# Radio-controlled tracked slope mower

## Who needs it and why
Grounds contractors and road authorities cut steep banks with hand-held brush cutters. They need a mower on rubber tracks that is steered by radio from level ground.

## What it must do
- Cut a 600 mm swath, with the height set by radio at least from 40 to 90 mm.
- Mow along banks of up to 45°, and climb them to change lanes.
- Drive from level ground onto the foot of such a bank without grounding.
- Hold still on the bank without power.
- Reach 2.5 km/h on the level.
- Work for an hour between stops for energy.
- Obey the radio at 80 m.

## Limits
- For the trailer: 1,450 mm long, 1,100 wide, 700 high, 240 kg.
- 24 V electrical system, to suit the fleets' 10 A chargers.
- Rain, mud, dust and wet grass.
- Blades changed and tracks tensioned with hand tools.

## Safety
- Blade tips at 96.5 m/s at most, the limit in mower standards.
- Emergency stop to ISO 13850.
- Loss of the radio signal stops tracks and cutter.

## Business
- 300 machines a year.
- Factory cost up to €7,500, for a list price near €13,000.
- The maker is a steel fabricator with a machine shop. Tooling for this product may cost €40,000 in all.
- The deburring drum takes pieces up to 300 mm long; larger ones are handwork.

**Design reasoning**

## What a 45° bank asks

I design for 212 kg, an estimate from the parts.

- **Tipping sideways.** The outer lugs bear about 470 mm from the middle. Even if all the mass sat at the crankshaft's height of 354 mm, the machine would tip only at atan(470/354) = 53°. The width allowance therefore goes into track spacing: 840 mm between centres.
- **Climbing.** Each track pulls 212 × 9.81 × sin 45° / 2 = 735 N. On a sprocket radius of 86 mm that is 63 N m. I estimate 75 N m with rolling drag, and take 86 N m for starting uphill.
- **Cutting.** At a radius of 300 mm, 96.5 m/s allows 3,070 rpm.

## Where the cutter, engine and energy go

| Choice | Taken | Alternative | Why it loses |
|---|---|---|---|
| Cutter | between the tracks | ahead of them | 1,122 mm of track + 726 mm of deck = 1,848 mm; 1,450 allowed |
| Energy | petrol cutter and generator, electric tracks | batteries only | 4.5 kW for an hour takes about 110 kg of lead-acid; lithium at some €400/kWh takes a quarter of the cost |
| Engine's place | in front of the cutter | over its gearbox | 402 + 349 = 751 mm high; 700 allowed |
| Cutter drive | side shaft, 1.2:1 bevel gearbox | vertical shaft, direct | 113 m/s at 3,600 rpm |
| Track reducer | worm, 30:1 | planetary | more efficient, but dearer; the cost aim decides |
| Cutting height | engine and deck rise together | only the deck moves | the drive would have to take up 70 mm of travel |

## Torque at the sprockets

Each 24 V, 800 W motor gives 2.6 × 30 × 0.72 = 56 N m continuously and 112 N m at peak. Mowing along a bank should need under half the continuous figure. A straight climb exceeds it, so climbs must be short.

Speed is 100 rpm × 9 teeth × 60 mm = 54 m/min, or 3.2 km/h. The motor's 4 N m spring brake holds 4 × 30 = 120 N m against 63, without counting friction.

At full speed a climb would take 75 × 10.5 / 0.72 = 1,090 W at each motor's shaft. The driver draws 90 A at most, which at 24 V is 2,160 W for both before losses, so the machine climbs somewhat slower. The generator gives 1,200 W for both; two 20 Ah batteries supply the rest.

The sprocket shaft is 25 mm C45. At peak its 28 mm hub key carries 112 / 0.0125 = 9 kN over 28 × 3 mm, or 107 MPa; C45 yields above 300. The shaft's bending under the track's tension, 75 mm outside the bearing, must still be worked out. A 6205 bearing beside the sprocket takes the track's pull. Its carrier centres in the gearbox's 62 mm register, so the shaft's bearings line up. A 100 × 60 × 3 beam leads the pull from the gearbox's feet to the cross tube.

Wheels run in pairs beside a 25 × 80 × 2 beam, with the track's guide horns between them. The idler slides 30 mm in for fitting a track and 10 mm out for tension, by an M12 screw.

## Keeping the cutter in line while it lifts

A channel on the deck carries engine, clutch, coupling and bevel gearbox. The cutter turns at 3,600 / 1.2 = 3,000 rpm, so the tips run at 94 m/s.

Two swinging knives give way to stones. Each pulls 0.18 kg × 314² × 0.243 m = 4.3 kN. A hardened bush takes this into the bar, where 30 × 8 mm remains beside the hole: 18 MPa of tension, and about 90 MPa of bending because the knife pulls 6.8 mm below the bar's middle. S355 yields at 355, but fatigue at the hole and blows from stones remain to be calculated.

Four 120 mm arms swing 17° either side of level and lift the deck 70 mm. The lifted group is about 100 kg, an estimate. With the deck up the actuator needs 981 N × 115 / 76 = 1,480 N; it is rated at 2,500 N.

For blade work two M10 × 35 bolts lock the raised deck. They are parked in the tail plate, and go through the side plates into tapped holes in the first pair of arms, 75 mm from the link pins; the tie bar holds the second pair. Together they carry 981 × 115 / 75 = 1,500 N. Even one alone, bent over the 19 mm from the plate's middle to the arm, would see 1,500 × 18.8 / 53 = 530 MPa, and class 8.8 yields at 640. The key stays out while they are in, because the actuator could bend them.

The deck's steel reaches 5 mm below the knives at the ends and 13 mm at the sides. It has no chute: cuttings fall out of the two 60 mm end bays.

## Pieces for 300 machines a year

The tooling limit rules out pressings and castings for the frames. Only the wheels, 3,600 a year, earn moulds.

| Pieces | Material | Process | What it asks of the shape |
|---|---|---|---|
| Side plates, deck, spine | S235, 3–4 mm | laser, fold, weld | inside radius equal to thickness |
| Beams, cross tube, bumper | S235 hollow section | saw, weld | straight lengths |
| Cage | S235 tube, 22 × 2 | bend, cope, weld | one bend radius, 44 mm |
| Panel, box, covers | DC01, 1.5–2 mm | laser, fold | screw holes on flat faces |
| Sprocket shafts, spindle | C45 | turn, grind seats | collars as stops |
| Bearing carriers, spindle housing | aluminium 6061-T6 | turn, drill | round bodies |
| Track wheels | PA6-GF30 | injection mould | 4 mm walls, 1° draft |
| Blade bar; knives | S355; 42CrMo4 | laser; harden and grind knives | flat blanks |
| Flaps | EPDM | steel-rule die | flat |

The large laser-cut blanks, such as side plates, deck and panel, are brushed by hand while flat.

Engine, motors, gearboxes, clutch, generator, actuator, tracks, bearings, switches, motor driver and radio are bought.

## Stopping it, and wiring a deck that moves

One 24 V loop feeds the contactor, the driver's enable input, the clutch and the ignition relay. The stop button opens it. So does either of two timers, one kept up by the receiver's pulses and one by the controller's. The drives then drop out, all brakes set and the ignition is earthed.

Cables to the deck hang in loops between glands or clips, which pay out the 70 mm of lift. The far motor's cable crosses inside the cross tube. Two aerials stand apart, so that steel is unlikely to shade both.

## Assembly and service

1. Weld and coat the frames; fit the track frames to the chassis.
2. Build the deck with its engine, lift and batteries, lower it in tail first and bolt its four link pins.
3. Fit gearmotors, carriers and sprockets, then the tracks with the idlers run in.
4. Fit the cage with its panel and controls, park the two lock bolts in the tail plate, then fit guards, cover and blade.

Guards and cover come off with the cage in place. An 18 mm spanner sets track tension.

## Check against the brief

- **Swath 600 mm:** met. About 194 mm on each side stays uncut within the machine's width.
- **Height 40–90 mm:** met, 31–101 mm.
- **Mowing and climbing at 45°:** to be tested for grip, balance, motor heat and the engine's oil supply. Straight climbs rely on peak torque. Grip needs a coefficient of tan 45° = 1.0, which wet grass gives only if the lugs bite. If they slip, the tracks need spikes; if the motors overheat, larger motors.
- **Foot of the bank:** met by geometry with the deck raised, whichever end leads. At the panel end I add each part's height to its distance from the sprockets, which counts as negative ahead of them. The tracks reach down to 88 + 96 − 96 × √2 = 48 mm, the guard rod to 185 − 118 − 4 × √2 = 61 mm, and the side plates' noses and the hoop feet to 60 mm or more, so they clear a 45° bank by (60 − 48) / √2 = 8 mm. With the rod 24 mm further out and the noses 25 mm lower, they would touch 7 to 8 mm before the tracks. At the cover end I subtract the height: 905 − 111 + 111 × √2 = 951 mm for the tracks and 1,125 − 184 = 941 mm for the bumper, which clears by 7 mm. A bumper 50 mm deep instead of 40 would reach 951 mm too and clear only by its rounded corners, about 1 mm, which worn lugs would use up. The 14 mm lugs may now wear to half their height. Driving onto a 45° bank must still be tried.
- **Holding without power:** met by torque, 120 N m against 63; grip to be tested.
- **Speed:** met, 3.2 km/h against 2.5.
- **One hour's work; radio at 80 m:** to be tested.
- **Size:** met, 1,290 × 988 × 623 mm within 1,450 × 1,100 × 700.
- **Mass:** to be weighed. An estimate from its parts gives about 212 kg, still under 240.
- **24 V, 10 A charging:** traction and controls run on 24 V, but 10 A isn't shown to suit their batteries. Sealed 20 Ah ones often allow about 6 A, and the generator can give 43 A: other batteries or a current limit must be chosen. The engine's starter misses the 24 V; unless the buyer accepts that, a 24 V starter must replace it. It has its own 12 V battery, which only the engine charges. If it is flat, the engine is started by its recoil starter.
- **Weather and mud:** to be tested.
- **Hand tools:** met, though the machine must stand on ramps for blade work. The two lock bolts join the raised lift arms to the side plates, so that nobody works under 100 kg held by the actuator alone. The manual must prescribe the bolts, and ramps with end stops.
- **Tip speed:** 94 m/s at 3,600 rpm, against 96.5. The governor is to be set to that without load and sealed; at 3,680 the tips would reach the limit, so its spread and overshoot must be measured before this counts as met.
- **ISO 13850 and signal loss:** to be tested. The stop button also needs a yellow background, which the black panel lacks.
- **Factory cost and tooling:** not costed. Worm gearboxes, laser-cut frames and bought units serve the cost; two wheel moulds and one rule die are the main tooling.
- **Deburring:** met, with handwork on the large blanks.

Also open: at full load the generator leaves the cutter under 3.3 kW, heavy wet grass may clog a deck without a chute, and only the rubber track cushions the idler. If cutting trials stall the engine, it must be larger; the idler's shock load must be calculated, and a spring added if the screw can't bear it. The brief includes wet grass, so the deck must be tried in it; if it clogs, the end bays must grow, which costs length. The model doesn't have longer bays.

Release waits for the weighing and the costing, and for every sum, test and needed change named above, the wet-grass trial included.

design.py (build123d, millimetres) builds the pieces and their assembly, and ends with product, the parts list, where each made piece names the folder of its shop programs. Its other words: bodies: what moves as one, the first standing still; joins: how the copies of a body hold; joints: a tree, each at 0 in the pose drawn; stops: copies that meet at the end of a range; loops: pins that close a linkage; couples: gears, screws, belts and cables; rolls: how it runs on the floor; cables: drawn only; order: each copy with the way it comes from, and how far; show: about six seconds of the product at work; along: threaded on before the wire is fixed; yearly: how many are made in a year; spec: the ratings, loads, sizes and flows of such a product; drives: what moves each axis; tools: tool points with their payload. Part 1 of 5:

FILE: design.py
"""Radio-controlled hybrid slope mower on rubber tracks, 600 mm cut.

x runs from the panel end to the cover end and is 0 at the sprockets. Side -1 is the one with the
control box, side 1 the other. The deck stands at the top of its lift.
"""

import math
from functools import cache

from build123d import *


SIDES = (-1, 1)
CLEAR = {3: 3.4, 4: 4.5, 5: 5.5, 6: 6.6, 8: 9, 10: 11, 12: 13.5}  # clearance holes
PITCH = {3: 0.5, 4: 0.7, 5: 0.8, 6: 1, 8: 1.25, 10: 1.5, 12: 1.75, 16: 2}
CLINCH = {5: (6.4, 8.7, 2), 6: (8.7, 11, 4), 8: (10.5, 12.7, 5.5)}  # clinch nuts: hole, outside, height
CLINCH_HOLE, STANDOFF_HOLE, STANDOFF_L = CLINCH[6][0], 4.2, 8
KEY_SEAT = {5: (5, 3, 2.3), 6: (6, 3.5, 2.8), 8: (7, 4, 3.3)}  # DIN 6885, by width: height, depth in shaft, depth in hub
SLIP = 0.02  # off a shaft that slides into a hub, and on a bore in which a bearing floats
BEARING_PRESS, SEAT_LEAD = 0.01, 1  # on a shaft that turns in a ball bearing: k5; the cone that leads on to that seat
FLOATING_HOLE = 10  # for the M8 screws of a bearing housing that its spigot or its shaft centres
LEAD = 0.5  # lead-in chamfers
EDGE_BREAK = 0.3  # on the cut edges of sheet that a hand meets

# Tracks: 120 x 60 x 41
TRACK_Y, TRACK_W, TRACK_PITCH, TRACK_LINKS = 420, 120, 60, 41
BAND, LUG_H, HORN_H = 12, 14, 14
SPROCKET_Z, TEETH, SPROCKET_T, TOOTH_H = 255, 9, 12, 11
SPROCKET_R = TEETH * TRACK_PITCH / (2 * math.pi) - BAND / 2  # under the band
SPROCKET_WINDOW, SPROCKET_WINDOW_R = 24, 58
ROLLER_D, IDLER_D = 140, 170
ROLLER_X, IDLER_X = (88, 478), 905
ROLLER_Z, IDLER_Z = (LUG_H + BAND + d / 2 for d in (ROLLER_D, IDLER_D))

# Wheels, from the track's middle outward
WHEEL_GAP, WHEEL_W, WHEEL_WALL, WHEEL_RIBS, WHEEL_RIB = 17, 33, 4, 12, 3
WHEEL_SEAT, WHEEL_WEB = (12, 29), 22  # along the wheel: ends of its bore, middle of its web
HUB_SEAT, HUB_NOSE, HUB_DISC, HUB_DISC_T = 30, 28, 55, 4
HUB_GROOVE = (28.6, 1.6)  # DIN 471 30 x 1.5, behind the wheel
AXLE_D, AXLE_M, AXLE_HALF, AXLE_PLAIN = 20, 16, 74, 47
WHEEL_BEARING = (20, 47, 14, 28.6)  # 6204: bore, outside, width, over the inner ring
BOSS_D, BOSS_L, AXLE_COLLAR = 58, 56, (26, 16)
BOSS_HOLE, GUIDE_HOLE = BOSS_D + 0.2, 10.5
BOSS_GROOVE, BOSS_FLOAT = (49.5, 1.85), 0.2  # DIN 472 47 x 1.75; the outer rings slide this far each way in an H7 bore
BEARING_OUT = AXLE_COLLAR[1] / 2 + WHEEL_BEARING[2]

# Track frames
BEAM, BEAM_X = (25, 80, 2), (48, 790)  # precision tube, EN 10305-5: width, height, wall; ends
BEAM_NOSE = 30  # its first end is sawn at this angle, clear of the track's horns
BEAM_TOP = ROLLER_Z + BEAM[1] / 2
OUTRIGGER, OUTRIGGER_X = (80, 50, 4), (215, 600)
OUTRIGGER_Z = BEAM_TOP + OUTRIGGER[1] / 2
FLANGE, FLANGE_HOLES = (136, 116, 8), (110, 92)
CAP_W, CAP_T, CAP_SCREWS, CAP_SCREW_Y, CAP_HOLE = 100, 3, 56, 422, 8
SLIDE_T, SLIDE_H, SLIDE_TAIL, SLIDE_EAR = 20, 75, 690, (829, 850)
TENSION, GUIDE_X, GUIDE_SLEEVE = (-30, 10), 750, (15, BEAM[0] - 2 * BEAM[2] - 0.4)
TENSION_X, TENSION_Z, TENSION_LUG = 770, BEAM_TOP + 24, (50, 37, 20)  # the lug's thrust face and bore, with room for a spanner over the beam; its length, height, width
TENSION_HEX, TENSION_BORE, TENSION_NUT = (18, 12), 12.5, 10.8  # the screw's thrust collar: across its flats, length

# Chassis
INNER_Y, PLATE_T, RAIL_W = 330, 4, 27
OUTER_Y = INNER_Y + PLATE_T
RAIL = ((-100, 350), (60, 350), (1085, 197))  # top of the side plates
CROSS_TUBE, DRIVE_BEAM, DRIVE_BEAM_X = (40, 40, 3), (100, 60, 3), (50, 245)
TAIL_X, TAIL_TOP = (980, RAIL[2][0]), 190
BUMPER, BUMPER_HALF = (40, 30, 2), 470
BUMPER_X, BUMPER_Z = TAIL_X[1] + BUMPER[0] / 2, 199  # the tracks meet a 45 degree bank before it does
OUTRIGGER_L = TRACK_Y + BEAM[0] / 2 - OUTER_Y - FLANGE[2]

# Track drives: worm gearbox size 050, motor flange IEC B14 on a 75 circle
GEARBOX, GEARBOX_TOP, GEARBOX_PAD = (124, 92, 62), 92, 49  # length, width, axis to underside; top; middle to bolt face
GEARBOX_Y = INNER_Y - GEARBOX_PAD
GEARBOX_PCD, GEARBOX_FEET, GEARBOX_FEET_Y, HOLLOW_HALF = 85, (-42, 38), 70, 50
DRIVE_BEAM_Z = SPROCKET_Z - GEARBOX[2] - DRIVE_BEAM[1] / 2
CROSS_Z = DRIVE_BEAM_Z - (DRIVE_BEAM[1] + CROSS_TUBE[1]) / 2
WORM_OFFSET, WORM_RATIO, WORM_MODULE = 50, 30, 2.5
MOTOR_X, MOTOR_FLANGE, MOTOR_FLANGE_T, MOTOR_PCD, GEARBOX_NECK = 116, 96, 8, 75, 56
GEARBOX_REGISTER = (62, 3.5)  # H8, round the output: diameter, depth to the seal
MOTOR_D, MOTOR_L, MOTOR_SHAFT = 84, 182, 14
SHAFT_D, COLLAR_D = 25, 30
CARRIER_BEARING = (25, 52, 15, 33.6)  # 6205
CARRIER_D, CARRIER_T, CARRIER_BARREL, CARRIER_L = 104, 10, 66, 31
CARRIER_SPIGOT, CARRIER_MOUTH, CARRIER_SEAT, CARRIER_STEP = GEARBOX_REGISTER[0] - SLIP, 44, 3, PLATE_T + 3
CARRIER_GROOVE, SEAL_W = (55, 2.15), 7  # DIN 472 52 x 2
CARRIER_FLOAT = 0.8  # each way: the gearbox locates the shaft, and this bearing slides in an H7 seat
DRIVE_HUB = ((44, 18), (78, 29), (40, 37))  # barrel, flange, spigot: diameter and end
DRIVE_HUB_PCD = 62
HUB_Y = TRACK_Y - SPROCKET_T / 2 - DRIVE_HUB[1][1]
CARRIER_BEARING_END = CARRIER_SEAT + CARRIER_BEARING[2]
SPROCKET_SHAFT_Y = (GEARBOX_Y - HOLLOW_HALF + 0.5, OUTER_Y + CARRIER_BEARING_END, HUB_Y, HUB_Y + DRIVE_HUB[2][1] - 0.5)
SHAFT_SPACER_L = OUTER_Y + CARRIER_SEAT - GEARBOX_Y - HOLLOW_HALF
END_THREAD = 22  # depth of the M10 threads in the shafts' ends
GUARD_D, GUARD_X, GUARD_BEND, GUARD_PLATE = 8, (-118, -26), 16, (36, 92, 4)  # the tracks meet a 45 degree bank before the rod does
GUARD_Z = SPROCKET_Z - GEARBOX[2] - GUARD_PLATE[2] - GUARD_D / 2

# Cage
TUBE_D, TUBE_WALL, TUBE_BEND = 22, 2, 44
FOOT, FOOT_Y, FOOT_SCREWS = (60, 66, 8), 308, ((-15, -32), (15, -32))
FOOT_X = TAIL_X[1] - FOOT[0] / 2
HOOP = ((-150, OUTER_Y + TUBE_D / 2, 225), (-150, OUTER_Y + TUBE_D / 2, 352), (110, 288, 612), (575, 288, 612), (952, 268, 501), (FOOT_X, FOOT_Y, TAIL_TOP + FOOT[2] / 2))
HOOP_BOLT_Z, HOOP_END = (244, 295), (TUBE_D - 2 * TUBE_WALL - 0.4, 82, 3)  # the core in its foot: diameter, length, head
CAGE_TUBE_X = (545, 852)
HANGER_T = 3
HANGER_Y = HOOP[2][1] - TUBE_D / 2 - HANGER_T

# Panel, control box and motor driver
PANEL_T, PANEL_EDGE, PANEL_SLOPE, PANEL_L, PANEL_FOLD = 2, (52, 561), 22, 114, 48
PANEL_HALF = HANGER_Y - 2 * PANEL_T
PANEL_SCREWS = ((98, 556), (138, 572))
LAMP, LAMP_AT, LAMP_Y, LAMP_SCREWS = (52, 112, 15), 62, (145, 0, -145), 80
SWITCH_DOWN, KEY_Y, TOGGLE_Y, STOP_Y, SWITCH_HOLE = 27, 238, 135, 45, 22.3
BOX_T, BOX_PAD, LID_TAB = 1.5, (80, 22, 8), (50, 30, 6)
BOX_X, BOX_Y = (164, 350), (BOX_PAD[2] - HANGER_Y, -190)
BOX_MIDDLE = (sum(BOX_X) / 2, sum(BOX_Y) / 2)
RIM_T, RIM_MOUTH, RIM_CORNER, GASKET_T, GASKET_W, LID_WASHER = 6, (172, 68), 4, 2, 7, (6.4, 12, 1.4)  # the washers leave the gasket squeezed by 30%
LID_X, LID_Y, LID_Z = (BOX_X[0], 536), 170, HOOP[3][2] - TUBE_D / 2 - LID_TAB[2] - BOX_T
BOX_Z = (524, LID_Z - LID_WASHER[2] - RIM_T)
BOX_SCREWS = ((178, 538), (232, 538))
LID_SCREWS = ((184, -182), (282, -182), (364, -232), (518, -232))
LID_HOOKS, HOOK_W, LID_LIP = (195, 325), 24, 20  # the hooks pass through the hanger, under the hoop
GLAND_Z, GLAND_HOLE, GLAND_H, GLAND_THREAD, GLAND_SEAL, GLAND_LEADS_R = 558, 32.2, 35, 10, (32, 36, 1.25), 7.5  # M32, one at each end
BOARD, BOARD_HOLES = (158, 66, 1.6), (150, 58)
BOARD_AT = (*BOX_MIDDLE, BOX_Z[0] + STANDOFF_L)
HEADERS = {  # on the board
    "red lamp": (-56, 24), "yellow lamp": (-56, 15), "clear lamp": (-56, 6), "toggle": (-56, -3), "stop": (-60, -13), "key": (-56, -25),
    "engine": (54, 26), "actuator": (52, 15), "clutch": (58, 4), "supply": (54, -7), "driver": (54, -17), "receiver": (56, -26)}
PLUG_H = 14
DRIVER, DRIVER_AT, DRIVER_SCREWS = (178, 142, 32), (370, 518), ((-78, -60), (-78, 60), (14, -60), (14, 60))
DRIVER_EAR, DRIVER_EAR_SCREWS = (18, 30, 2), ((-98, -36), (-98, -23))
DRIVER_GLANDS, DRIVER_GLAND = {"near motor": -28, "far motor": -4, "commands": 20, "minus": 44, "plus": 68}, (20, 12)  # under it
RECEIVER_AT, RECEIVER_SCREWS, RECEIVER_EAR = (415, 520), 56, 2
AERIAL, AERIAL_FOOT = (9, 62), (16, 14, 12)
AERIAL_AT = ((140, 485), (520, LID_Z - 12))  # under the hanger's arm and on the lid's lip, so that steel never shades both

# Deck
# A mulching deck: its steel reaches below the knives all round, and the cut grass falls out of the bays at its ends.
BLADE_X, CUT, DECK_W, DECK_T, DECK_Z, DECK_BAY = 640, 600, 636, 3, 150, 60  # the bay is far wider than a flap's free hem is long
DECK_L = CUT + 2 * (DECK_BAY + DECK_T)
SKIRT, LIP, FLAP, STRIP, FLAP_SCREW_Z, FLAP_SCREWS = 62, 54, (620, 67, 4), (620, 20, 3), 127, (140, 5)
FLAP_DROP, FLAP_CORNER, FLAP_SQUEEZE = FLAP[1] / 2 - 14, 3, 0.5  # the drop runs from its screws to its middle
ACCESS_PLUG = (25, 19, 31)  # its hole lets a socket at the bolts of engine and generator
SPINE_X, SPINE_W, SPINE_T, SPINE_Z = (85, 950), 250, 4, 248
APRON_W, APRON_T, APRON_SCREWS = 304, 2, ((105, -100), (105, 100))

# Lift
LIFT_X, LIFT_Z, LIFT_SHAFT_D, LIFT_PLAY, LIFT_KEY = (500, 900), 206, 25, 0.04, 14
ARM_L, LEVER_L, TIE_R, SWING = 120, 85, 68, 17  # the arms swing this far above and below level
LOCK_R = 45  # from the lift shaft to a tapped hole in each arm; bolts through the side plates lock the first pair when raised
LIFT_BUSH, LIFT_BALL = (42, 16), (35.5, 20)  # GE 25, which takes up what welding pulls the lugs out of line: diameters and widths
LUG_Y, LUG_T, LUG_R, LUG_MOUTH, LUG_PRESS = 278, 15, 35, 36, 0.02
LUG_SHOULDER = (LIFT_BALL[1] - LIFT_BUSH[1]) / 2
CRANK_Y, CRANK_T, CRANK_R = LUG_Y + LIFT_BALL[1] + 0.2, 15, 26
CLAMP_L, CLAMP_W, CLAMP_SLIT, PINCH_X = 43, 30, 2, 33  # the slit ear of each crank and arm, and its screw
LIFT_SHAFT_HALF = CRANK_Y + CRANK_T + 0.2
ARM_BUSH, LINK_PIN, LINK_COLLAR = (16, 18, CRANK_T), INNER_Y - CRANK_Y, (22, 16)  # the collar: across its flats, length
TIE, TIE_PIN, TIE_HEAD = (28, 6), (14, 6.6), (18, 4)
ACTUATOR_FOOT, EYE_D, EYE_W, FORK_T, FORK_Y = (842, 224), 12, 20, 4, 289
FORK_W = EYE_W + 0.6 + 2 * FORK_T
ACTUATOR_Y = FORK_Y - FORK_W / 2
STUD_COLLAR = (22, CRANK_Y - ACTUATOR_Y - EYE_W / 2 - 0.3)  # across its flats, length
E_CLIP = (9, 18.5, 1.1)  # DIN 6799 9: groove, outside, thickness
DECK_RAIL_H, RIB = 42, (36, 4)
RIB_X = [x + 27 for x in LIFT_X]

# Engine and cutter drive
ENGINE_X, CRANK_HEIGHT, CRANK_D, CRANK_L = 365, 106, 20, 53  # feet and shaft as on 200 cc side-shaft engines
CRANK_Z = SPINE_Z + CRANK_HEIGHT
TANK_AT, CLEANER_AT = (-76, -12, 78), (-168, 198, 112)  # from the crank at the flange
ENGINE_FEET = [(x, y) for x in (-37, -113) for y in (-66, 96)]
PULLEY_D, PULLEY_W, PULLEY_X = 125, 20, ENGINE_X + 3  # for a V-belt of section A
BELT = (13, 8, 3.3)  # width, height, pitch line under the top
GROOVE_ANGLES, GROOVE_DEPTH = (38, 34), 12  # ISO 4183, section A: the crank's pulley and the generator's small one
GENERATOR_AT, GENERATOR_PULLEY, GENERATOR_FEET = (208, 300), 71, [(x, y) for x in (30, 70) for y in (-40, 40)]
GENERATOR_D, GENERATOR_FOOT, GENERATOR_SLIDE = 110, (64, 100, 12), (-29, 15)  # it slides in to fit a belt, and out to take one up
BELT_X = PULLEY_X + PULLEY_W / 2
SHELF_X, SHELF_Y, SHELF_Z, SHELF_T = (360, 462), 284, 232, 4
CLUTCH_X, CLUTCH_FOOT, CLUTCH_ARM_T = PULLEY_X + PULLEY_W, (52, -58), 4
CLUTCH_GROMMET, CLUTCH_SLEEVE = (16, 12, 22), (6.4, 12, 10)  # the arm floats on a grommet, and its bolt clamps only the sleeve
CLUTCH_ARM_GAP = (CLUTCH_SLEEVE[2] - CLUTCH_ARM_T) / 2
DRIVE_SHAFT_X, DRIVE_SHAFT_L, COUPLING_L = 436, 84, 78
BEVEL_RATIO, BEVEL_FEET, BEVEL_TOP, BEVEL_NOSE, BEVEL_PILOT = 1.2, (60, 120), 48, 66, (60, 3)
SPINDLE_Z = (DECK_Z - 7 - DRIVE_HUB[2][1] + 0.5, DECK_Z - 7, DECK_Z + CARRIER_SEAT, 310)
SPINDLE_SPACER_L = SPINE_Z - 2 - DECK_Z - CARRIER_BEARING_END
HOUSING_D, HOUSING_PCD, HOUSING_BARREL = 108, 90, (62, 28)
HOUSING_SEAL_Z, HOUSING_GROOVE_Z = DECK_T + CARRIER_SEAT - CARRIER_FLOAT - SEAL_W, DECK_T + CARRIER_BEARING_END + CARRIER_FLOAT
O_RING, O_RING_GROOVE = (51, 2), (55, 2.8)  # keeps the floating outer ring from creeping under the blade's unbalance: bore, cord; floor, width
O_RING_Z = DECK_T + CARRIER_SEAT + CARRIER_BEARING[2] / 2
HOUSING_SKIRT = (56, DRIVE_HUB[0][0] + 2, 19)  # round the hub, against wound grass: outside, bore, length
BAR_T, KNIFE_R, KNIFE_W, KNIFE_T, KNIFE_BEVEL, KNIFE_EDGE = 8, 205, 50, 5, 25, 0.5
BAR_Z = SPINDLE_Z[1] - DRIVE_HUB[1][1] - BAR_T
KNIFE_L = math.sqrt((CUT / 2) ** 2 - (KNIFE_W / 2) ** 2) - KNIFE_R
KNIFE_BUSH = (24, KNIFE_T + 0.6, 36, 4)  # journal and wear flange: diameter, length
KNIFE_WASHER = (13, 30, 6)  # DIN 7349, stiff enough to bridge the pilot's hole
KNIFE_PILOT, KNIFE_PILOT_PLAY, KNIFE_BUSH_BORE, KNIFE_HEAD = (18, BAR_T - 0.5), 0.1, 12.5, (26.9, 7.44)  # the head is ISO 10642 M12

# Covers and batteries
COVER_T, COVER_HALF, COVER_TOP, COVER_FOOT = 1.5, 230, 485, 230
COVER_X, COVER_TAIL = (586, 905), (960, 320)
COVER_SCREW_X, COVER_SCREW_Y = (645, 872), 106
BULKHEAD_T, BULKHEAD_SCREWS = 2, ((COVER_X[0] - 15, -90), (COVER_X[0] - 15, 90))
STAY, SIDE_SCREW_Z = (25, 3), 230
STAY_SCREW_Z = (SIDE_SCREW_Z, SIDE_SCREW_Z - 30)
GUARD_SPAN, GUARD_TOP, GUARD_SCREWS = (PULLEY_X - 2, 486), 428, ((400, -SPINE_W / 2, SIDE_SCREW_Z), (472, -SPINE_W / 2, SIDE_SCREW_Z), (395, SHELF_Y, 213))
GUARD_SLOPE, BELT_PLATE_T = ((110, GUARD_TOP), (SHELF_Y, 368)), 3
COUPLING_GUARD_X, COUPLING_GUARD_TOP, COUPLING_GUARD_SCREWS = (GUARD_SPAN[1] + 4, 578), 422, [(x, s * SPINE_W / 2, SIDE_SCREW_Z) for s in SIDES for x in (536, 566)]
SHIELD_X, SHIELD_Z, SHIELD_W, SHIELD_SCREWS = (592, 856), 435, 68, (680, 818)
BATTERY, BATTERY_X, TRAY_T, PAD_T, STRAP_W, STRAP_SCREW_Y = (77, 181, 167), 775, 2, 3, 40, 108
BATTERY_PAIR = (2 * BATTERY[0] + 0.5, *BATTERY[1:])
STRAP_T, STRAP_FOOT, STRAP_TOE = 3, STRAP_SCREW_Y - BATTERY[1] / 2, 10
FOAM = (36, 20, 4)  # pads that take up the batteries' scatter in size: 6 thick as sold, drawn squeezed
STARTER_BATTERY, STARTER_AT, STAND_Z, STAND_T, STAND_W = (151, 65, 94), (442, -216), 224, 3, 120
CONTACTOR_AT, FUSE_AT, CONTROL_FUSE_AT, UNIT_SCREWS = (-150, 412), (-150, 318), (-150, 362), 64  # on the bulkhead

# Cable ways
MOTOR_CABLE, LOOM, LEAD_D, ACTUATOR_CABLE, TIE_BAND = 12, 18, 4, 5, (4.8, 1.3)
CLIP_REACH, CLIP_BAND, CLIP_FOOT = {LEAD_D: 11, MOTOR_CABLE: 13.5, LOOM: 16}, (12, 2.3), 1.8  # P-clips: from the bundle to the screw; width and thickness; both legs
MOTOR_CLIP_X, CROSS_GROMMET_Y, CROSS_GROMMET = 222, 182, (20, 15, 25)  # the far motor's cable runs inside the cross tube
LOOM_CLIP_AT, CLUTCH_CLIP_AT, ENGINE_CLIP_AT = ((110, 437), (-60, 437)), ((-140, 280), (500, -94)), (-106, 385)  # the first clutch clip holds its lead along the bulkhead, clear of the coupling guard's edge
LOOM_GLAND_AT, LOOM_GROMMET_AT, LOOM_GROMMET, CHARGE_AT = (-198, 452), (200, 300), (25, 19, 31), (160, 366)  # on the bulkhead


def turned(centre, radius, degrees):
    """The point at that radius and angle from a centre."""
    return (centre[0] + radius * math.cos(math.radians(degrees)), centre[1] + radius * math.sin(math.radians(degrees)))


LINK_AT = [turned((x, LIFT_Z), ARM_L, 180 + SWING) for x in LIFT_X]
LOCK_AT = turned((LIFT_X[0], LIFT_Z), LOCK_R, 180 + SWING)
TIE_AT = [turned((x, LIFT_Z), TIE_R, 90 + SWING) for x in LIFT_X]
STUD_AT = turned((LIFT_X[0], LIFT_Z), LEVER_L, 90 + SWING)
ACTUATOR_L = math.dist(ACTUATOR_FOOT, STUD_AT)
STROKE = ACTUATOR_L - math.dist(ACTUATOR_FOOT, turned((LIFT_X[0], LIFT_Z), LEVER_L, 90 - SWING))
PANEL_PLANE = Plane((PANEL_EDGE[0], 0, PANEL_EDGE[1])).rotated((0, -PANEL_SLOPE, 0))  # underside of the lamps' face


def ring(diameter, count=4, start=45):
    """Points evenly round a bolt circle."""
    return [turned((0, 0), diameter / 2, start + 360 * k / count) for k in range(count)]


def grid(length, width):
    """The four corners of a rectangle about the origin."""
    return [(a * length / 2, b * width / 2) for a in SIDES for b in SIDES]


def corner_arcs(corners, closed):
    """Lines through corners (point, radius), with an arc at each that has a radius."""
    ends = []
    for k, (here, radius) in enumerate(corners):
        if not radius:
            ends.append((here, None, here))
            continue
        back, on = (corners[k - 1][0] - here).normalized(), (corners[(k + 1) % len(corners)][0] - here).normalized()
        half = math.radians(back.get_angle(on)) / 2
        middle = here + (back + on).normalized() * (radius / math.sin(half) - radius)
        ends.append((here + back * (radius / math.tan(half)), middle, here + on * (radius / math.tan(half))))
    edges = []
    for k, (start, middle, end) in enumerate(ends):
        if middle is not None:
            edges.append(Edge.make_three_point_arc(start, middle, end))
        following = ends[(k + 1) % len(ends)][0]
        if (closed or k < len(ends) - 1) and (following - end).length > 1e-6:
            edges.append(Edge.make_line(end, following))
    return Wire(edges)


def outline(*corners):
    """A face through corners (x, y) or (x, y, radius)."""
    if sum(a[0] * b[1] - a[1] * b[0] for a, b in zip(corners, corners[1:] + corners[:1])) < 0:
        corners = corners[::-1]
    return Face(corner_arcs([(Vector(c[0], c[1]), c[2] if len(c) > 2 else 0) for c in corners], True))


def folded(t, *points):
    """The section of a sheet folded along these points, its metal to their left; inside radius t."""
    ways = [(Vector(b) - Vector(a)).normalized() for a, b in zip(points, points[1:])]
    near, far = [], []
    for k, point in enumerate(points):
        before, after = ways[max(k - 1, 0)], ways[min(k, len(ways) - 1)]
        shift = Vector(0, 0, 1).cross(before + after) * (t / (1 + before.dot(after)))
        radii = (0, 0) if k in (0, len(ways)) else (2 * t, t) if before.cross(after).Z > 0 else (t, 2 * t)
        near.append((*point, radii[0]))
        far.append((point[0] + shift.X, point[1] + shift.Y, radii[1]))
    return outline(*near, *far[::-1])


def bend(plane, a, b, t, angle):
    """The bend along edge a-b of a sheet that lies on plane, left of that edge; a positive angle folds up.
    Gives the bend, and the plane of its flange: origin at b, x toward a, y away from the bend."""
    start, end = plane.from_local_coords(a), plane.from_local_coords(b)
    edge = Plane(end, x_dir=start - end, z_dir=plane.z_dir)
    axis = Axis(end + plane.z_dir * (2 * t if angle > 0 else -t), edge.x_dir * math.copysign(1, angle))
    section = Face(Wire.make_polygon([start, end, end + plane.z_dir * t, start + plane.z_dir * t]))
    swung = edge.location * Pos(0, 0, 2 * t if angle > 0 else -t) * Rot(angle, 0, 0) * Pos(0, 0, -2 * t if angle > 0 else t)
    return Solid.revolve(section, abs(angle), axis), Plane(swung)


def flange(plane, a, b, t, angle, reach, radius=3):
    """That bend with a plain flange of this reach beyond it."""
    solid, flat = bend(plane, a, b, t, angle)
    width = math.dist(a, b)
    return [solid, Solid.extrude(flat * outline((0, 0), (width, 0), (width, reach, radius), (0, reach, radius)), flat.z_dir * t)]


def holes(diameter, points):
    """Circles to cut."""
    return [Face(Wire.make_circle(diameter / 2, Plane((x, y, 0)))) for x, y in points]


def loop(wheels, grow=0):
    """The face inside a belt round wheels (x, y, radius), which are listed anticlockwise."""
    def normal(a, b):
        return math.degrees(math.atan2(b[1] - a[1], b[0] - a[0]) - math.acos((a[2] - b[2]) / math.dist(a[:2], b[:2])))

    edges = []
    for before, wheel, after in zip(wheels[-1:] + wheels[:-1], wheels, wheels[1:] + wheels[:1]):
        on, off = normal(before, wheel), normal(wheel, after)
        edges.append(Edge.make_three_point_arc(*(turned(wheel, wheel[2] + grow, a) for a in (on, on + (off - on) % 360 / 2, off))))
        edges.append(Edge.make_line(turned(wheel, wheel[2] + grow, off), turned(after, after[2] + grow, off)))
    return Face(Wire(edges))


def keyway(width, bore):
    """A hub's keyway toward +x."""
    top = bore / 2 + KEY_SEAT[width][2]
    return outline((0, -width / 2), (top, -width / 2), (top, width / 2), (0, width / 2))


def key_seat(width, shaft, start, end):
    """A round-ended key seat on the +x side of a shaft along z, from start to end."""
    face = outline(*[(y, z, width / 2) for y, z in ((-width / 2, start), (width / 2, start), (width / 2, end), (-width / 2, end))])
    return Solid.extrude(Plane.YZ.offset(shaft / 2 - KEY_SEAT[width][1]) * face, (shaft, 0, 0))


def box_section(w, h, wall):
    """Hollow section, outside corners of 1.5 walls."""
    outer = outline(*[(a * w / 2, b * h / 2, 1.5 * wall) for a, b in ((-1, -1), (1, -1), (1, 1), (-1, 1))])
    return outer - outline(*[(a * (w / 2 - wall), b * (h / 2 - wall), 0.5 * wall) for a, b in ((-1, -1), (1, -1), (1, 1), (-1, 1))])


UP = (Align.CENTER, Align.CENTER, Align.MIN)
DOWN = (Align.CENTER, Align.CENTER, Align.MAX)
CUT_AWAY = Mode.SUBTRACT


def with_hexagon(profile, flats, start, length):
    """Turned from hexagon bar: a profile about z, and the length that is left as it was."""
    with BuildPart() as piece:
        with BuildSketch(Plane.XZ):
            add(outline(*profile))
        revolve(axis=Axis.Z)
        with BuildSketch(Plane.XY.offset(start)):
            RegularPolygon(flats / 2, 6, major_radius=False)
        extrude(amount=length)
    return piece.part


def cut_edges(sheet):
    """The edges round both sides of a flat or folded sheet and round its windows, each with the two faces that meet there.
    Round holes and the corners of narrow slots are left out."""
    faces, skins = list(sheet.faces().sort_by(SortBy.AREA)), []
    edges = {face: face.edges() for face in faces}
    for _ in SIDES:
        skin = [faces.pop()]
        for face in skin:
            for other in [f for f in faces if any(f.normal_at(e @ 0.5).dot(face.normal_at(e @ 0.5)) > 0.999 for e in edges[f] if e in edges[face])]:
                faces.remove(other)
                skin.append(other)
        skins += skin
    return [
        (edge, side, cut) for cut in faces for side in skins for edge in edges[cut]
        if edge in edges[side] and (edge.geom_type == GeomType.LINE or (edge.radius > EDGE_BREAK and not edge.is_closed))]


def edge_break(edge, side, cut):
    """The wedge that comes off a straight or round edge."""
    start = edge @ 0
    a, b = (face.normal_at(start) * EDGE_BREAK for face in (side, cut))
    section = Face(Wire.make_polygon([start + a + b, start + a - b * 2, start + b - a * 2]))
    if edge.geom_type == GeomType.LINE:
        return Solid.extrude(section, edge @ 1 - start)
    return Solid.revolve(section, math.degrees(edge.length / edge.radius), Axis(edge.arc_center, (start - edge.arc_center).cross(edge % 0)))


def deburred(sheet):
    """A laser-cut piece with its edges broken."""
    with BuildPart() as piece:
        add(sheet)
        add([edge_break(*found) for found in cut_edges(sheet)], mode=CUT_AWAY)
    return piece.part


# ---- Chassis ----

def side_plate_blank():
    t = PLATE_T
    slope = math.degrees(math.atan2(RAIL[2][1] - RAIL[1][1], RAIL[2][0] - RAIL[1][0]))
    front, knee, tail = ((x, z - 2 * t) for x, z in RAIL)  # where the bends begin
    nose, seat = HOOP[0][0] - 15, BUMPER_Z - BUMPER[1] / 2
    with BuildPart() as plate:
        with BuildSketch(Plane.XZ):
            add(outline((nose, 225, 15), (-88, 158, 30), (20, 150, 30), (150, 82, 30), (290, 82, 30), (350, 100, 30), (920, 100, 30), (tail[0], 152, 5), (BUMPER_X + 12, seat - 6, 2), (BUMPER_X + 12, seat), (tail[0], seat), tail, knee, front, (nose, 316, 12)))
            add(outline((-126, 232, 10), (-76, 205, 10), (-76, 318, 10), (-126, 306, 10)), mode=CUT_AWAY)
            add(holes(GEARBOX_REGISTER[0] + 1.5, [(0, SPROCKET_Z)]), mode=CUT_AWAY)
            add(holes(FLOATING_HOLE, [(x, SPROCKET_Z + z) for x, z in ring(GEARBOX_PCD)]), mode=CUT_AWAY)
            add(holes(CLEAR[8], [(HOOP[0][0], z) for z in HOOP_BOLT_Z]), mode=CUT_AWAY)
            add(holes(CLEAR[8], [(x + dx, OUTRIGGER_Z + dz) for x in OUTRIGGER_X for dx, dz in grid(*FLANGE_HOLES)]), mode=CUT_AWAY)
            add(holes(CLEAR[10] - 0.5, LINK_AT) + holes(CLEAR[12], [LOCK_AT]), mode=CUT_AWAY)
        extrude(amount=t)
        add(flange(Plane.XZ, (knee[0] - 4, knee[1]), (front[0] + 4, front[1]), t, 90, RAIL_W - 2 * t))
        add(flange(Plane.XZ, turned(tail, -4, slope), turned(knee, 4, slope), t, 90, RAIL_W - 2 * t))
    return plate.part


@cache
def make_side_plate_near():
    return deburred(side_plate_blank())


@cache
def make_side_plate_far():
    with BuildPart() as plate:
        add(make_side_plate_near().mirror(Plane.XZ))
    return plate.part


@cache
def make_cross_tube():
    with BuildPart() as tube:
        extrude(box_section(*CROSS_TUBE), amount=INNER_Y, both=True)
        with Locations(Plane.XZ.offset(CROSS_TUBE[1] / 2)):
            Hole(3, CROSS_TUBE[2] + 1)  # drain
        with BuildSketch(Plane.XZ.offset(-CROSS_TUBE[1] / 2)):
            add(holes(CROSS_GROMMET[0], [(0, s * CROSS_GROMMET_Y) for s in SIDES]))
        extrude(amount=CROSS_TUBE[2] + 1, mode=CUT_AWAY)
    return tube.part


DRIVE_BEAM_HOLE, DRIVE_BEAM_HOLES = 11, [(GEARBOX_FEET[1], s * GEARBOX_FEET_Y / 2) for s in SIDES]


@cache
def make_drive_beam():
    """Carries a gearbox's feet back to the cross tube, and so takes the track's pull off the side plate."""
    (w, h, wall), (start, end) = DRIVE_BEAM, DRIVE_BEAM_X
    with BuildPart() as beam:
        extrude(Plane.YZ.offset(start - h) * box_section(*DRIVE_BEAM), amount=end - start + h, dir=(1, 0, 0))
        split(bisect_by=Plane((start, 0, 0), z_dir=(1, 0, 1)))  # lets a socket at the bolts
        with BuildSketch(Plane.XY.offset(h / 2)):
            add(holes(DRIVE_BEAM_HOLE, DRIVE_BEAM_HOLES) + holes(CLINCH[5][0], [(MOTOR_CLIP_X, 0)]))
        extrude(amount=-wall, mode=CUT_AWAY)
    return beam.part


FOOT_BOLTS = [(FOOT_X + x, s * (FOOT_Y + y)) for s in SIDES for x, y in FOOT_SCREWS]
LOCK_PARK = [(FOOT_X, s * 200) for s in SIDES]  # where the arms' lock bolts wait


def tail_plate_blank():
    with BuildPart() as plate:
        with BuildSketch():
            add(outline((TAIL_X[0], -INNER_Y), (TAIL_X[1], -INNER_Y), (TAIL_X[1], INNER_Y), (TAIL_X[0], INNER_Y)))
            add(holes(CLEAR[8], FOOT_BOLTS) + holes(CLEAR[10], LOCK_PARK), mode=CUT_AWAY)
        extrude(amount=PLATE_T)
    return plate.part


@cache
def make_tail_plate():
    return deburred(tail_plate_blank())


@cache
def make_bumper():
    with BuildPart() as tube:
        extrude(box_section(*BUMPER), amount=BUMPER_HALF, both=True)
    return tube.part


# ---- Track frames ----

@cache
def make_track_beam():
    with BuildPart() as beam:
        extrude(Plane.YZ * box_section(*BEAM), amount=BEAM_X[1], dir=(1, 0, 0))
        split(bisect_by=Plane((BEAM_X[0], 0, 0), z_dir=(1, 0, math.tan(math.radians(BEAM_NOSE)))))
        with BuildSketch(Plane.XZ):
            add(holes(BOSS_HOLE, [(x, 0) for x in ROLLER_X]))
            add(holes(GUIDE_HOLE, [(GUIDE_X, 0)]))
        extrude(amount=BEAM[0], both=True, mode=CUT_AWAY)
    return beam.part


@cache
def make_bearing_boss():
    bore, (groove, wide), z, end = (WHEEL_BEARING[1] + SLIP) / 2, BOSS_GROOVE, BEARING_OUT + BOSS_FLOAT, BOSS_L / 2
    half = [(bore, z), (groove / 2, z), (groove / 2, z + wide), (bore, z + wide), (bore, end - LEAD), (bore + LEAD, end), (BOSS_D / 2 - LEAD, end), (BOSS_D / 2, end - LEAD)]
    with BuildPart() as boss:
        with BuildSketch(Plane.XZ):
            add(outline(*half, *[(r, -z) for r, z in half[::-1]]))
        revolve(axis=Axis.Z)
    return boss.part


CAP_HOLES = [(s * CAP_SCREWS / 2, CAP_SCREW_Y - OUTER_Y - FLANGE[2] - OUTRIGGER_L / 2) for s in SIDES]


@cache
def make_outrigger():
    with BuildPart() as tube:
        extrude(box_section(*OUTRIGGER), amount=OUTRIGGER_L / 2, both=True)
        with BuildSketch(Plane.XZ.offset(-OUTRIGGER[1] / 2)):
            add(holes(CLINCH_HOLE, CAP_HOLES))
        extrude(amount=OUTRIGGER[2] + 1, mode=CUT_AWAY)
    return tube.part


@cache
def make_outrigger_flange():
    with BuildPart() as plate:
        with BuildSketch():
            RectangleRounded(*FLANGE[:2], 8)
            add(holes(8, grid(*FLANGE_HOLES)), mode=CUT_AWAY)
        extrude(amount=FLANGE[2])
    return plate.part


@cache
def make_outrigger_cap():
    """Sheds mud from the outrigger's open end; its origin lies between its screws."""
    with BuildPart() as cap:
        extrude(Plane.YZ * folded(CAP_T, (-14, 0), (15, 0), (44, -29), (44, -47)), amount=CAP_W / 2, both=True)
        with Locations(Plane((0, 27, -12), z_dir=(0, 1, 1))):
            Cylinder(CAP_HOLE / 2, 4 * CAP_T, mode=CUT_AWAY)
        with BuildSketch():
            add(holes(CLEAR[6], [(s * CAP_SCREWS / 2, 0) for s in SIDES]))
        extrude(amount=CAP_T, mode=CUT_AWAY)
    return cap.part


@cache
def make_tension_lug():
    """Long enough to spread the idler's thrust along the beam's walls; its origin is the foot of its thrust face."""
    length, height, width = TENSION_LUG
    with BuildPart() as lug:
        with BuildSketch():
            add(outline((-length, 0), (0, 0), (0, height, 2), (-length, height, 2)))
        extrude(amount=width / 2, both=True)
        with Locations(Plane.YZ.shift_origin((0, TENSION_Z - BEAM_TOP, 0))):
            Hole(TENSION_BORE / 2)
    return lug.part


TENSION_END, TENSION_RELIEF = SLIDE_EAR[1] - TENSION_X, (9.4, 3)
TENSION_GROOVE = (-TENSION_LUG[0] - 0.3 - E_CLIP[2] - 0.1, -TENSION_LUG[0] - 0.3)


@cache
def make_tension_screw():
    """Its hexagon bears on the lug at z = 0, and a clip keeps its tail in it: turning it moves the slide either way."""
    (flats, long), (neck, relief), (a, b), r, floor = TENSION_HEX, TENSION_RELIEF, TENSION_GROOVE, 6, E_CLIP[0] / 2
    return with_hexagon([
        (0, a - 4), (r - LEAD, a - 4), (r, a - 4 + LEAD), (r, a), (floor, a), (floor, b), (r, b), (r, long), (neck / 2, long), (neck / 2, long + relief), (r, long + relief),
        (r, TENSION_END - 1.2), (r - 1.2, TENSION_END), (0, TENSION_END)], flats, 0, long)


@cache
def make_idler_slide():
    """Runs in the beam's open end; its origin is the idler's axis."""
    low, high, top = ROLLER_Z - SLIDE_H / 2 - IDLER_Z, ROLLER_Z + SLIDE_H / 2 - IDLER_Z, TENSION_Z + 14 - IDLER_Z
    tail, ear, head = SLIDE_TAIL - IDLER_X, [x - IDLER_X for x in SLIDE_EAR], BOSS_D / 2 + 16
    with BuildPart() as slide:
        with BuildSketch():
            add(outline((tail, low, 6), (-40, low, 20), (head, -head, head - 4), (head, head, head - 4), (-16, head, 10), (-30, high, 4), (ear[1], high, 4), (ear[1], top, 4), (ear[0], top, 4), (ear[0], high, 4), (tail, high, 6)))
            Circle(BOSS_D / 2 + 0.15, mode=CUT_AWAY)
            with Locations((GUIDE_X - IDLER_X - sum(TENSION) / 2, ROLLER_Z - IDLER_Z)):
                SlotOverall(TENSION[1] - TENSION[0] + GUIDE_SLEEVE[0], GUIDE_SLEEVE[0] + 1, mode=CUT_AWAY)  # its ends stop on the guide sleeve
        extrude(amount=SLIDE_T / 2, both=True)
        with BuildSketch(Plane.YZ.offset(ear[0])):
            add(holes(12, [(TENSION_Z - IDLER_Z, 0)]))
        extrude(amount=ear[1] - ear[0], mode=CUT_AWAY)
    return slide.part


def moulded_wheel(diameter):
    """A dished wheel, open toward the beam at z = 0; every wall has a degree of draft from the web."""
    rim, hub, wall, draft = diameter / 2, HUB_SEAT / 2, WHEEL_WALL, math.tan(math.radians(1))
    low, high, bead = WHEEL_WEB - wall / 2, WHEEL_WEB + wall / 2, rim - 17
    with BuildPart() as wheel:
        with BuildSketch(Plane.XZ):
            add(outline(
                (hub, WHEEL_SEAT[0]), (hub + wall - 0.3, WHEEL_SEAT[0]), (hub + wall, low, 1), (rim - wall - 0.3, low, 1.5), (rim - wall + low * draft - 0.3, 0), (rim - WHEEL_WEB * draft, 0, 1.5),
                (rim, WHEEL_WEB), (rim - (WHEEL_W - WHEEL_WEB) * draft, WHEEL_W, 1.5), (rim - wall, WHEEL_W, 1), (rim - wall - 0.3, high, 1.5),
                (bead + 1.5, high, 1), (bead + 1.2, high + 3, 0.8), (bead - 1.2, high + 3, 0.8), (bead - 1.5, high, 1),
                (hub + wall, high, 1), (hub + wall - 0.3, WHEEL_SEAT[1]), (hub + LEAD, WHEEL_SEAT[1]), (hub, WHEEL_SEAT[1] - LEAD)))
        revolve(axis=Axis.Z)
        for reach, root, tip in ((rim - 2.5, low + 1, WHEEL_SEAT[0]), (HUB_DISC / 2, high - 1, WHEEL_SEAT[1])):  # ribs behind the web, and under the hub's disc
            with BuildSketch(Plane.XY.offset(root)):
                with PolarLocations((hub + 2 + reach) / 2, WHEEL_RIBS):
                    Rectangle(reach - hub - 2, WHEEL_RIB + 0.1)
            extrude(amount=abs(tip - root), dir=(0, 0, tip - root), taper=1)
    return wheel.part


@cache
def make_roller_wheel():
    return moulded_wheel(ROLLER_D)


@cache
def make_idler_wheel():
    return moulded_wheel(IDLER_D)


HUB_NOSE_L, HUB_SLEEVE_L = (WHEEL_GAP + z - BEARING_OUT for z in WHEEL_SEAT)
HUB_PRESS = 0.08


@cache
def make_wheel_hub():
    """Knurled and pressed into its wheel, which lies between its disc and a circlip; the nose at z = 0 bears on the bearing's inner ring."""
    bore, seat, end, (floor, wide), land = AXLE_D / 2, (HUB_SEAT + HUB_PRESS) / 2, HUB_SLEEVE_L + HUB_DISC_T, HUB_GROOVE, HUB_SEAT / 2 - 0.1
    with BuildPart() as hub:
        with BuildSketch(Plane.XZ):
            add(outline(
                (bore, LEAD), (bore + LEAD, 0), (HUB_NOSE / 2, 0), (land, 2), (land, HUB_NOSE_L - wide), (floor / 2, HUB_NOSE_L - wide), (floor / 2, HUB_NOSE_L), (land, HUB_NOSE_L), (seat, HUB_NOSE_L + 1),
                (seat, HUB_SLEEVE_L), (HUB_DISC / 2, HUB_SLEEVE_L), (HUB_DISC / 2, end - 1), (HUB_DISC / 2 - 1, end), (bore, end)))
        revolve(axis=Axis.Z)
    return hub.part


@cache
def make_wheel_axle():
    """Its bearings are pressed on against its collar; the hubs slide on."""
    r, fit, thread, (collar, long) = (AXLE_D - SLIP) / 2, (AXLE_D + BEARING_PRESS) / 2, AXLE_M / 2, AXLE_COLLAR
    half = [(collar / 2, long / 2), (fit, long / 2), (fit, BEARING_OUT), (r, BEARING_OUT + SEAT_LEAD), (r, AXLE_PLAIN - 1), (r - 1, AXLE_PLAIN), (thread, AXLE_PLAIN), (thread, AXLE_HALF - 1.5), (thread - 1.5, AXLE_HALF), (0, AXLE_HALF)]
    with BuildPart() as axle:
        with BuildSketch(Plane.XZ):
            add(outline(*half, *[(x, -z) for x, z in half[::-1]]))
        revolve(axis=Axis.Z)
    return axle.part


def spacer(bore, outside, length):
    with BuildPart() as sleeve:
        Cylinder(outside / 2, length, align=UP)
        Hole(bore / 2)
        chamfer(sleeve.edges().filter_by(GeomType.CIRCLE).group_by(Axis.Z)[-1], 0.3)
    return sleeve.part


@cache
def make_guide_sleeve():
    """Holds the beam's walls apart at the guide bolt."""
    diameter, length = GUIDE_SLEEVE
    with BuildPart() as sleeve:
        Cylinder(diameter / 2, length, align=UP)
        chamfer(sleeve.edges().group_by(Axis.Z)[-1], 0.3)
        Hole(GUIDE_HOLE / 2)
    return sleeve.part


# ---- Track drives ----

@cache
def make_bearing_carrier():
    """Carries a 6205 bearing and its seal beside a sprocket. Its flange's face is z = 0; its spigot passes the side plate and centres it in the gearbox."""
    seat, (groove, wide), z, floor = (CARRIER_BEARING[1] + SLIP) / 2, CARRIER_GROOVE, CARRIER_BEARING_END + CARRIER_FLOAT, CARRIER_SEAT - CARRIER_FLOAT
    with BuildPart() as carrier:
        with BuildSketch(Plane.XZ):
            add(outline(
                (CARRIER_MOUTH / 2, -CARRIER_STEP), (CARRIER_SPIGOT / 2 - LEAD, -CARRIER_STEP), (CARRIER_SPIGOT / 2, LEAD - CARRIER_STEP), (CARRIER_SPIGOT / 2, 0), (CARRIER_D / 2, 0), (CARRIER_D / 2, CARRIER_T - LEAD), (CARRIER_D / 2 - LEAD, CARRIER_T),
                (CARRIER_BARREL / 2, CARRIER_T), (CARRIER_BARREL / 2, CARRIER_L - LEAD), (CARRIER_BARREL / 2 - LEAD, CARRIER_L), (seat + LEAD, CARRIER_L), (seat, CARRIER_L - LEAD),
                (seat, z + wide), (groove / 2, z + wide), (groove / 2, z), (seat, z), (seat, floor), (CARRIER_MOUTH / 2, floor)))
        revolve(axis=Axis.Z)
        with Locations(*ring(GEARBOX_PCD)):
            Hole(CLEAR[8] / 2)
    return carrier.part


def collared_shaft(stations, seats, bearing_first):
    """A 25 shaft with a collar for the seal, and a bearing pressed on before or after it: stations are its first end, the collar's faces and its last end."""
    a, b, c, d = (z - stations[0] for z in stations)
    r, fit, collar, wide = (SHAFT_D - SLIP) / 2, (SHAFT_D + BEARING_PRESS) / 2, COLLAR_D / 2, CARRIER_BEARING[2]
    before, after = ([(r, b - wide - SEAT_LEAD), (fit, b - wide), (fit, b)], [(r, c)]) if bearing_first else ([(r, b)], [(fit, c), (fit, c + wide), (r, c + wide + SEAT_LEAD)])
    with BuildPart() as shaft:
        with BuildSketch(Plane.XZ):
            add(outline((0, a), (r - 1, a), (r, a + 1), *before, (collar - LEAD, b), (collar, b + LEAD), (collar, c - LEAD), (collar - LEAD, c), *after, (r, d - 1), (r - 1, d), (0, d)))
        revolve(axis=Axis.Z)
        with Locations(Location((0, 0, d)), Location((0, 0, a), (180, 0, 0))):
            Cylinder(5, END_THREAD, align=DOWN, mode=CUT_AWAY)
            Cylinder(4.25, END_THREAD + 5, align=DOWN, mode=CUT_AWAY)
        for start, end in seats:
            add(key_seat(8, SHAFT_D, start, end), mode=CUT_AWAY)
    return shaft.part


SPROCKET_SHAFT_L, SPINDLE_L = SPROCKET_SHAFT_Y[3] - SPROCKET_SHAFT_Y[0], SPINDLE_Z[3] - SPINDLE_Z[0]
LONG_KEY, HUB_KEY = 45, 28
SPROCKET_SHAFT_SEATS = ((-8, LONG_KEY + 4.5), (SPROCKET_SHAFT_L - HUB_KEY - 4.5, SPROCKET_SHAFT_L + 8))  # open at the ends
SPINDLE_SEATS = ((-8, HUB_KEY + 4.5), (SPINDLE_L - LONG_KEY - 4.5, SPINDLE_L + 8))


@cache
def make_sprocket_shaft():
    return collared_shaft(SPROCKET_SHAFT_Y, SPROCKET_SHAFT_SEATS, True)


@cache
def make_shaft_spacer():
    return spacer(SHAFT_D + 0.2, COLLAR_D, SHAFT_SPACER_L)


@cache
def make_drive_hub():
    """Carries a sprocket or the blade bar."""
    (barrel, a), (disc, b), (spigot, c), bore = *DRIVE_HUB, SHAFT_D / 2
    with BuildPart() as hub:
        with BuildSketch(Plane.XZ):
            add(outline((bore + LEAD, 0), (barrel / 2 - LEAD, 0), (barrel / 2, LEAD), (barrel / 2, a), (disc / 2, a), (disc / 2, b - LEAD), (disc / 2 - LEAD, b), (spigot / 2, b), (spigot / 2, c - LEAD), (spigot / 2 - LEAD, c), (bore, c), (bore, LEAD)))
        revolve(axis=Axis.Z)
        extrude(keyway(8, SHAFT_D), amount=c, mode=CUT_AWAY)
        with Locations(*ring(DRIVE_HUB_PCD)):
            Hole(4)
    return hub.part


@cache
def make_sprocket():
    tooth = outline((SPROCKET_R - 5, -14), (SPROCKET_R + TOOTH_H, -7, 3), (SPROCKET_R + TOOTH_H, 7, 3), (SPROCKET_R - 5, 14))
    with BuildPart() as sprocket:
        with BuildSketch() as blank:
            Circle(SPROCKET_R)
            with PolarLocations(0, TEETH, start_angle=180):
                add(tooth)
            fillet([v for v in blank.vertices() if abs(Vector(v).length - SPROCKET_R) < 0.01 and abs(v.Y) > 1], 2)  # roots
            add(holes(SPROCKET_WINDOW, ring(2 * SPROCKET_WINDOW_R, TEETH, 180)), mode=CUT_AWAY)
            add(holes(CLEAR[8], ring(DRIVE_HUB_PCD)), mode=CUT_AWAY)
            Circle(DRIVE_HUB[2][0] / 2 + 0.15, mode=CUT_AWAY)
        extrude(amount=SPROCKET_T)
    return sprocket.part


def bent(points, radius, diameter, wall=0):
    """Rod or tube bent through points."""
    path = corner_arcs([(Vector(p), radius if 0 < k < len(points) - 1 else 0) for k, p in enumerate(points)], False)
    with BuildPart() as rod:
        with BuildSketch(Plane(points[0], z_dir=Vector(points[1]) - Vector(points[0]))):
            Circle(diameter / 2)
            if wall:
                Circle(diameter / 2 - wall, mode=CUT_AWAY)
        sweep(path=path)
    return rod.part


GUARD_PATH = [(GUARD_X[k], s * GEARBOX_Y, 0) for k, s in ((1, -1), (0, -1), (0, 1), (1, 1))]


@cache
def make_guard_rod():
    """A fender for grass and brush: a hard knock bends it, and four bolts change it."""
    return bent(GUARD_PATH, GUARD_BEND, GUARD_D)


@cache
def make_guard_plate():
    with BuildPart() as plate:
        with BuildSketch():
            RectangleRounded(*GUARD_PLATE[:2], 4)
            add(holes(CLEAR[8], [(0, s * GEARBOX_FEET_Y / 2) for s in SIDES]), mode=CUT_AWAY)
        extrude(amount=GUARD_PLATE[2])
    return plate.part

# ---- Cage, panel and control box ----

@cache
def make_hoop_far():
    with BuildPart() as hoop:
        add(bent(HOOP, TUBE_BEND, TUBE_D, TUBE_WALL))
        with BuildSketch(Plane.XZ.offset(-HOOP[0][1])):
            add(holes(CLEAR[8], [(HOOP[0][0], z) for z in HOOP_BOLT_Z]))
        extrude(amount=TUBE_D, both=True, mode=CUT_AWAY)
    return hoop.part


@cache
def make_hoop_near():
    with BuildPart() as hoop:
        add(make_hoop_far().mirror(Plane.XZ))
    return hoop.part


@cache
def make_hoop_end():
    """Caps a hoop's foot at z = 0, and keeps its two bolts from crushing it."""
    core, length, head = HOOP_END
    with BuildPart() as end:
        with BuildSketch(Plane.XZ):
            add(outline((0, -head), (TUBE_D / 2 - 1, -head), (TUBE_D / 2, 1 - head), (TUBE_D / 2, 0), (core / 2, 0), (core / 2, length - 1), (core / 2 - 1, length), (0, length)))
        revolve(axis=Axis.Z)
        with BuildSketch(Plane.XZ):
            add(holes(CLEAR[8], [(0, z - HOOP[0][2]) for z in HOOP_BOLT_Z]))
        extrude(amount=TUBE_D, both=True, mode=CUT_AWAY)
    return end.part


LEG_WAY = Vector(HOOP[5]) - Vector(HOOP[4])
TAIL_RUN = Vector(HOOP[4]) - Vector(HOOP[3])
TAIL_TUBE_AT = Vector(HOOP[3]) + TAIL_RUN * ((CAGE_TUBE_X[1] - HOOP[3][0]) / TAIL_RUN.X)
COPE_D, COPE_BACK = TUBE_D + 0.2, 4  # the tube is sawn this far short of the hoop's middle
TOP_TUBE_HALF, TAIL_TUBE_HALF = HOOP[3][1], TAIL_TUBE_AT.Y - 0.55


def coped_tube(half):
    """A cross tube along x, coped at both ends to hoops that lie along z."""
    with BuildPart() as tube:
        with BuildSketch(Plane.YZ):
            Circle(TUBE_D / 2)
            Circle(TUBE_D / 2 - TUBE_WALL, mode=CUT_AWAY)
        extrude(amount=half - COPE_BACK, both=True)
        with Locations((-half, 0), (half, 0)):
            Hole(COPE_D / 2)
        with Locations((0, 0, -TUBE_D / 2)):
            Cylinder(1.5, 2 * TUBE_WALL + 2, mode=CUT_AWAY)  # vent for welding
    return tube.part


@cache
def make_top_tube():
    return coped_tube(TOP_TUBE_HALF)


@cache
def make_tail_tube():
    return coped_tube(TAIL_TUBE_HALF)


@cache
def make_cage_foot():
    """The hoop's leg stands aslant in its hole, which is the origin; turned over for the other side."""
    leg = -LEG_WAY
    with BuildPart() as foot:
        with BuildSketch():
            with Locations((0, 21 - FOOT[1] / 2)):
                RectangleRounded(*FOOT[:2], 5)
            with Locations(Vector(leg.X, leg.Y).normalized() * 1):
                SlotCenterToCenter(3.2, TUBE_D + 0.3, rotation=math.degrees(math.atan2(leg.Y, leg.X)), mode=CUT_AWAY)
            add(holes(CLEAR[8], FOOT_SCREWS), mode=CUT_AWAY)
        extrude(amount=FOOT[2] / 2, both=True)
    return foot.part


DRIVER_HOLES = [(DRIVER_AT[0] + x, DRIVER_AT[1] + z) for x, z in DRIVER_SCREWS + DRIVER_EAR_SCREWS]
RECEIVER_HOLES = [(RECEIVER_AT[0], RECEIVER_AT[1] + s * RECEIVER_SCREWS / 2) for s in SIDES]
BRACKET_NOSE = [(110, HOOP[2][2], 30), (66, 566, 8), (84, 540, 8)]


def box_hanger_blank():
    """Welded inside the near hoop: carries panel, control box, motor driver, receiver and an aerial."""
    top, tail, low = HOOP[2][2] + 2, DRIVER_AT[0] + DRIVER[0] / 2, DRIVER_AT[1] - DRIVER[1] / 2
    with BuildPart() as hanger:
        with BuildSketch(Plane.XZ):
            add(outline((tail, top, 4), (BRACKET_NOSE[0][0], top, 30), *BRACKET_NOSE[1:], (118, 540, 10), (150, 508, 25), (262, 508, 4), (262, 496, 4), (80, 496, 4), (80, 474, 4), (278, 474, 4), (278, low, 4), (tail, low, 4)))
            add(holes(CLEAR[6], PANEL_SCREWS + BOX_SCREWS) + holes(CLINCH[5][0], DRIVER_HOLES) + holes(STANDOFF_HOLE, RECEIVER_HOLES) + holes(CLEAR[5], AERIAL_AT[:1]), mode=CUT_AWAY)
            with Locations(*[(x, LID_Z + BOX_T) for x in LID_HOOKS]):
                RectangleRounded(HOOK_W + 4, 4, 1, align=(Align.CENTER, Align.MAX), mode=CUT_AWAY)
        extrude(amount=HANGER_T)
    return hanger.part


@cache
def make_box_hanger():
    return deburred(box_hanger_blank())


@cache
def make_panel_bracket():
    top = HOOP[2][2] + 2
    with BuildPart() as bracket:
        with BuildSketch(Plane.XZ):
            add(outline((168, top, 4), (BRACKET_NOSE[0][0], top, 30), *BRACKET_NOSE[1:], (156, 556, 8)))
            add(holes(CLEAR[6], PANEL_SCREWS), mode=CUT_AWAY)
        extrude(amount=HANGER_T)
    return bracket.part
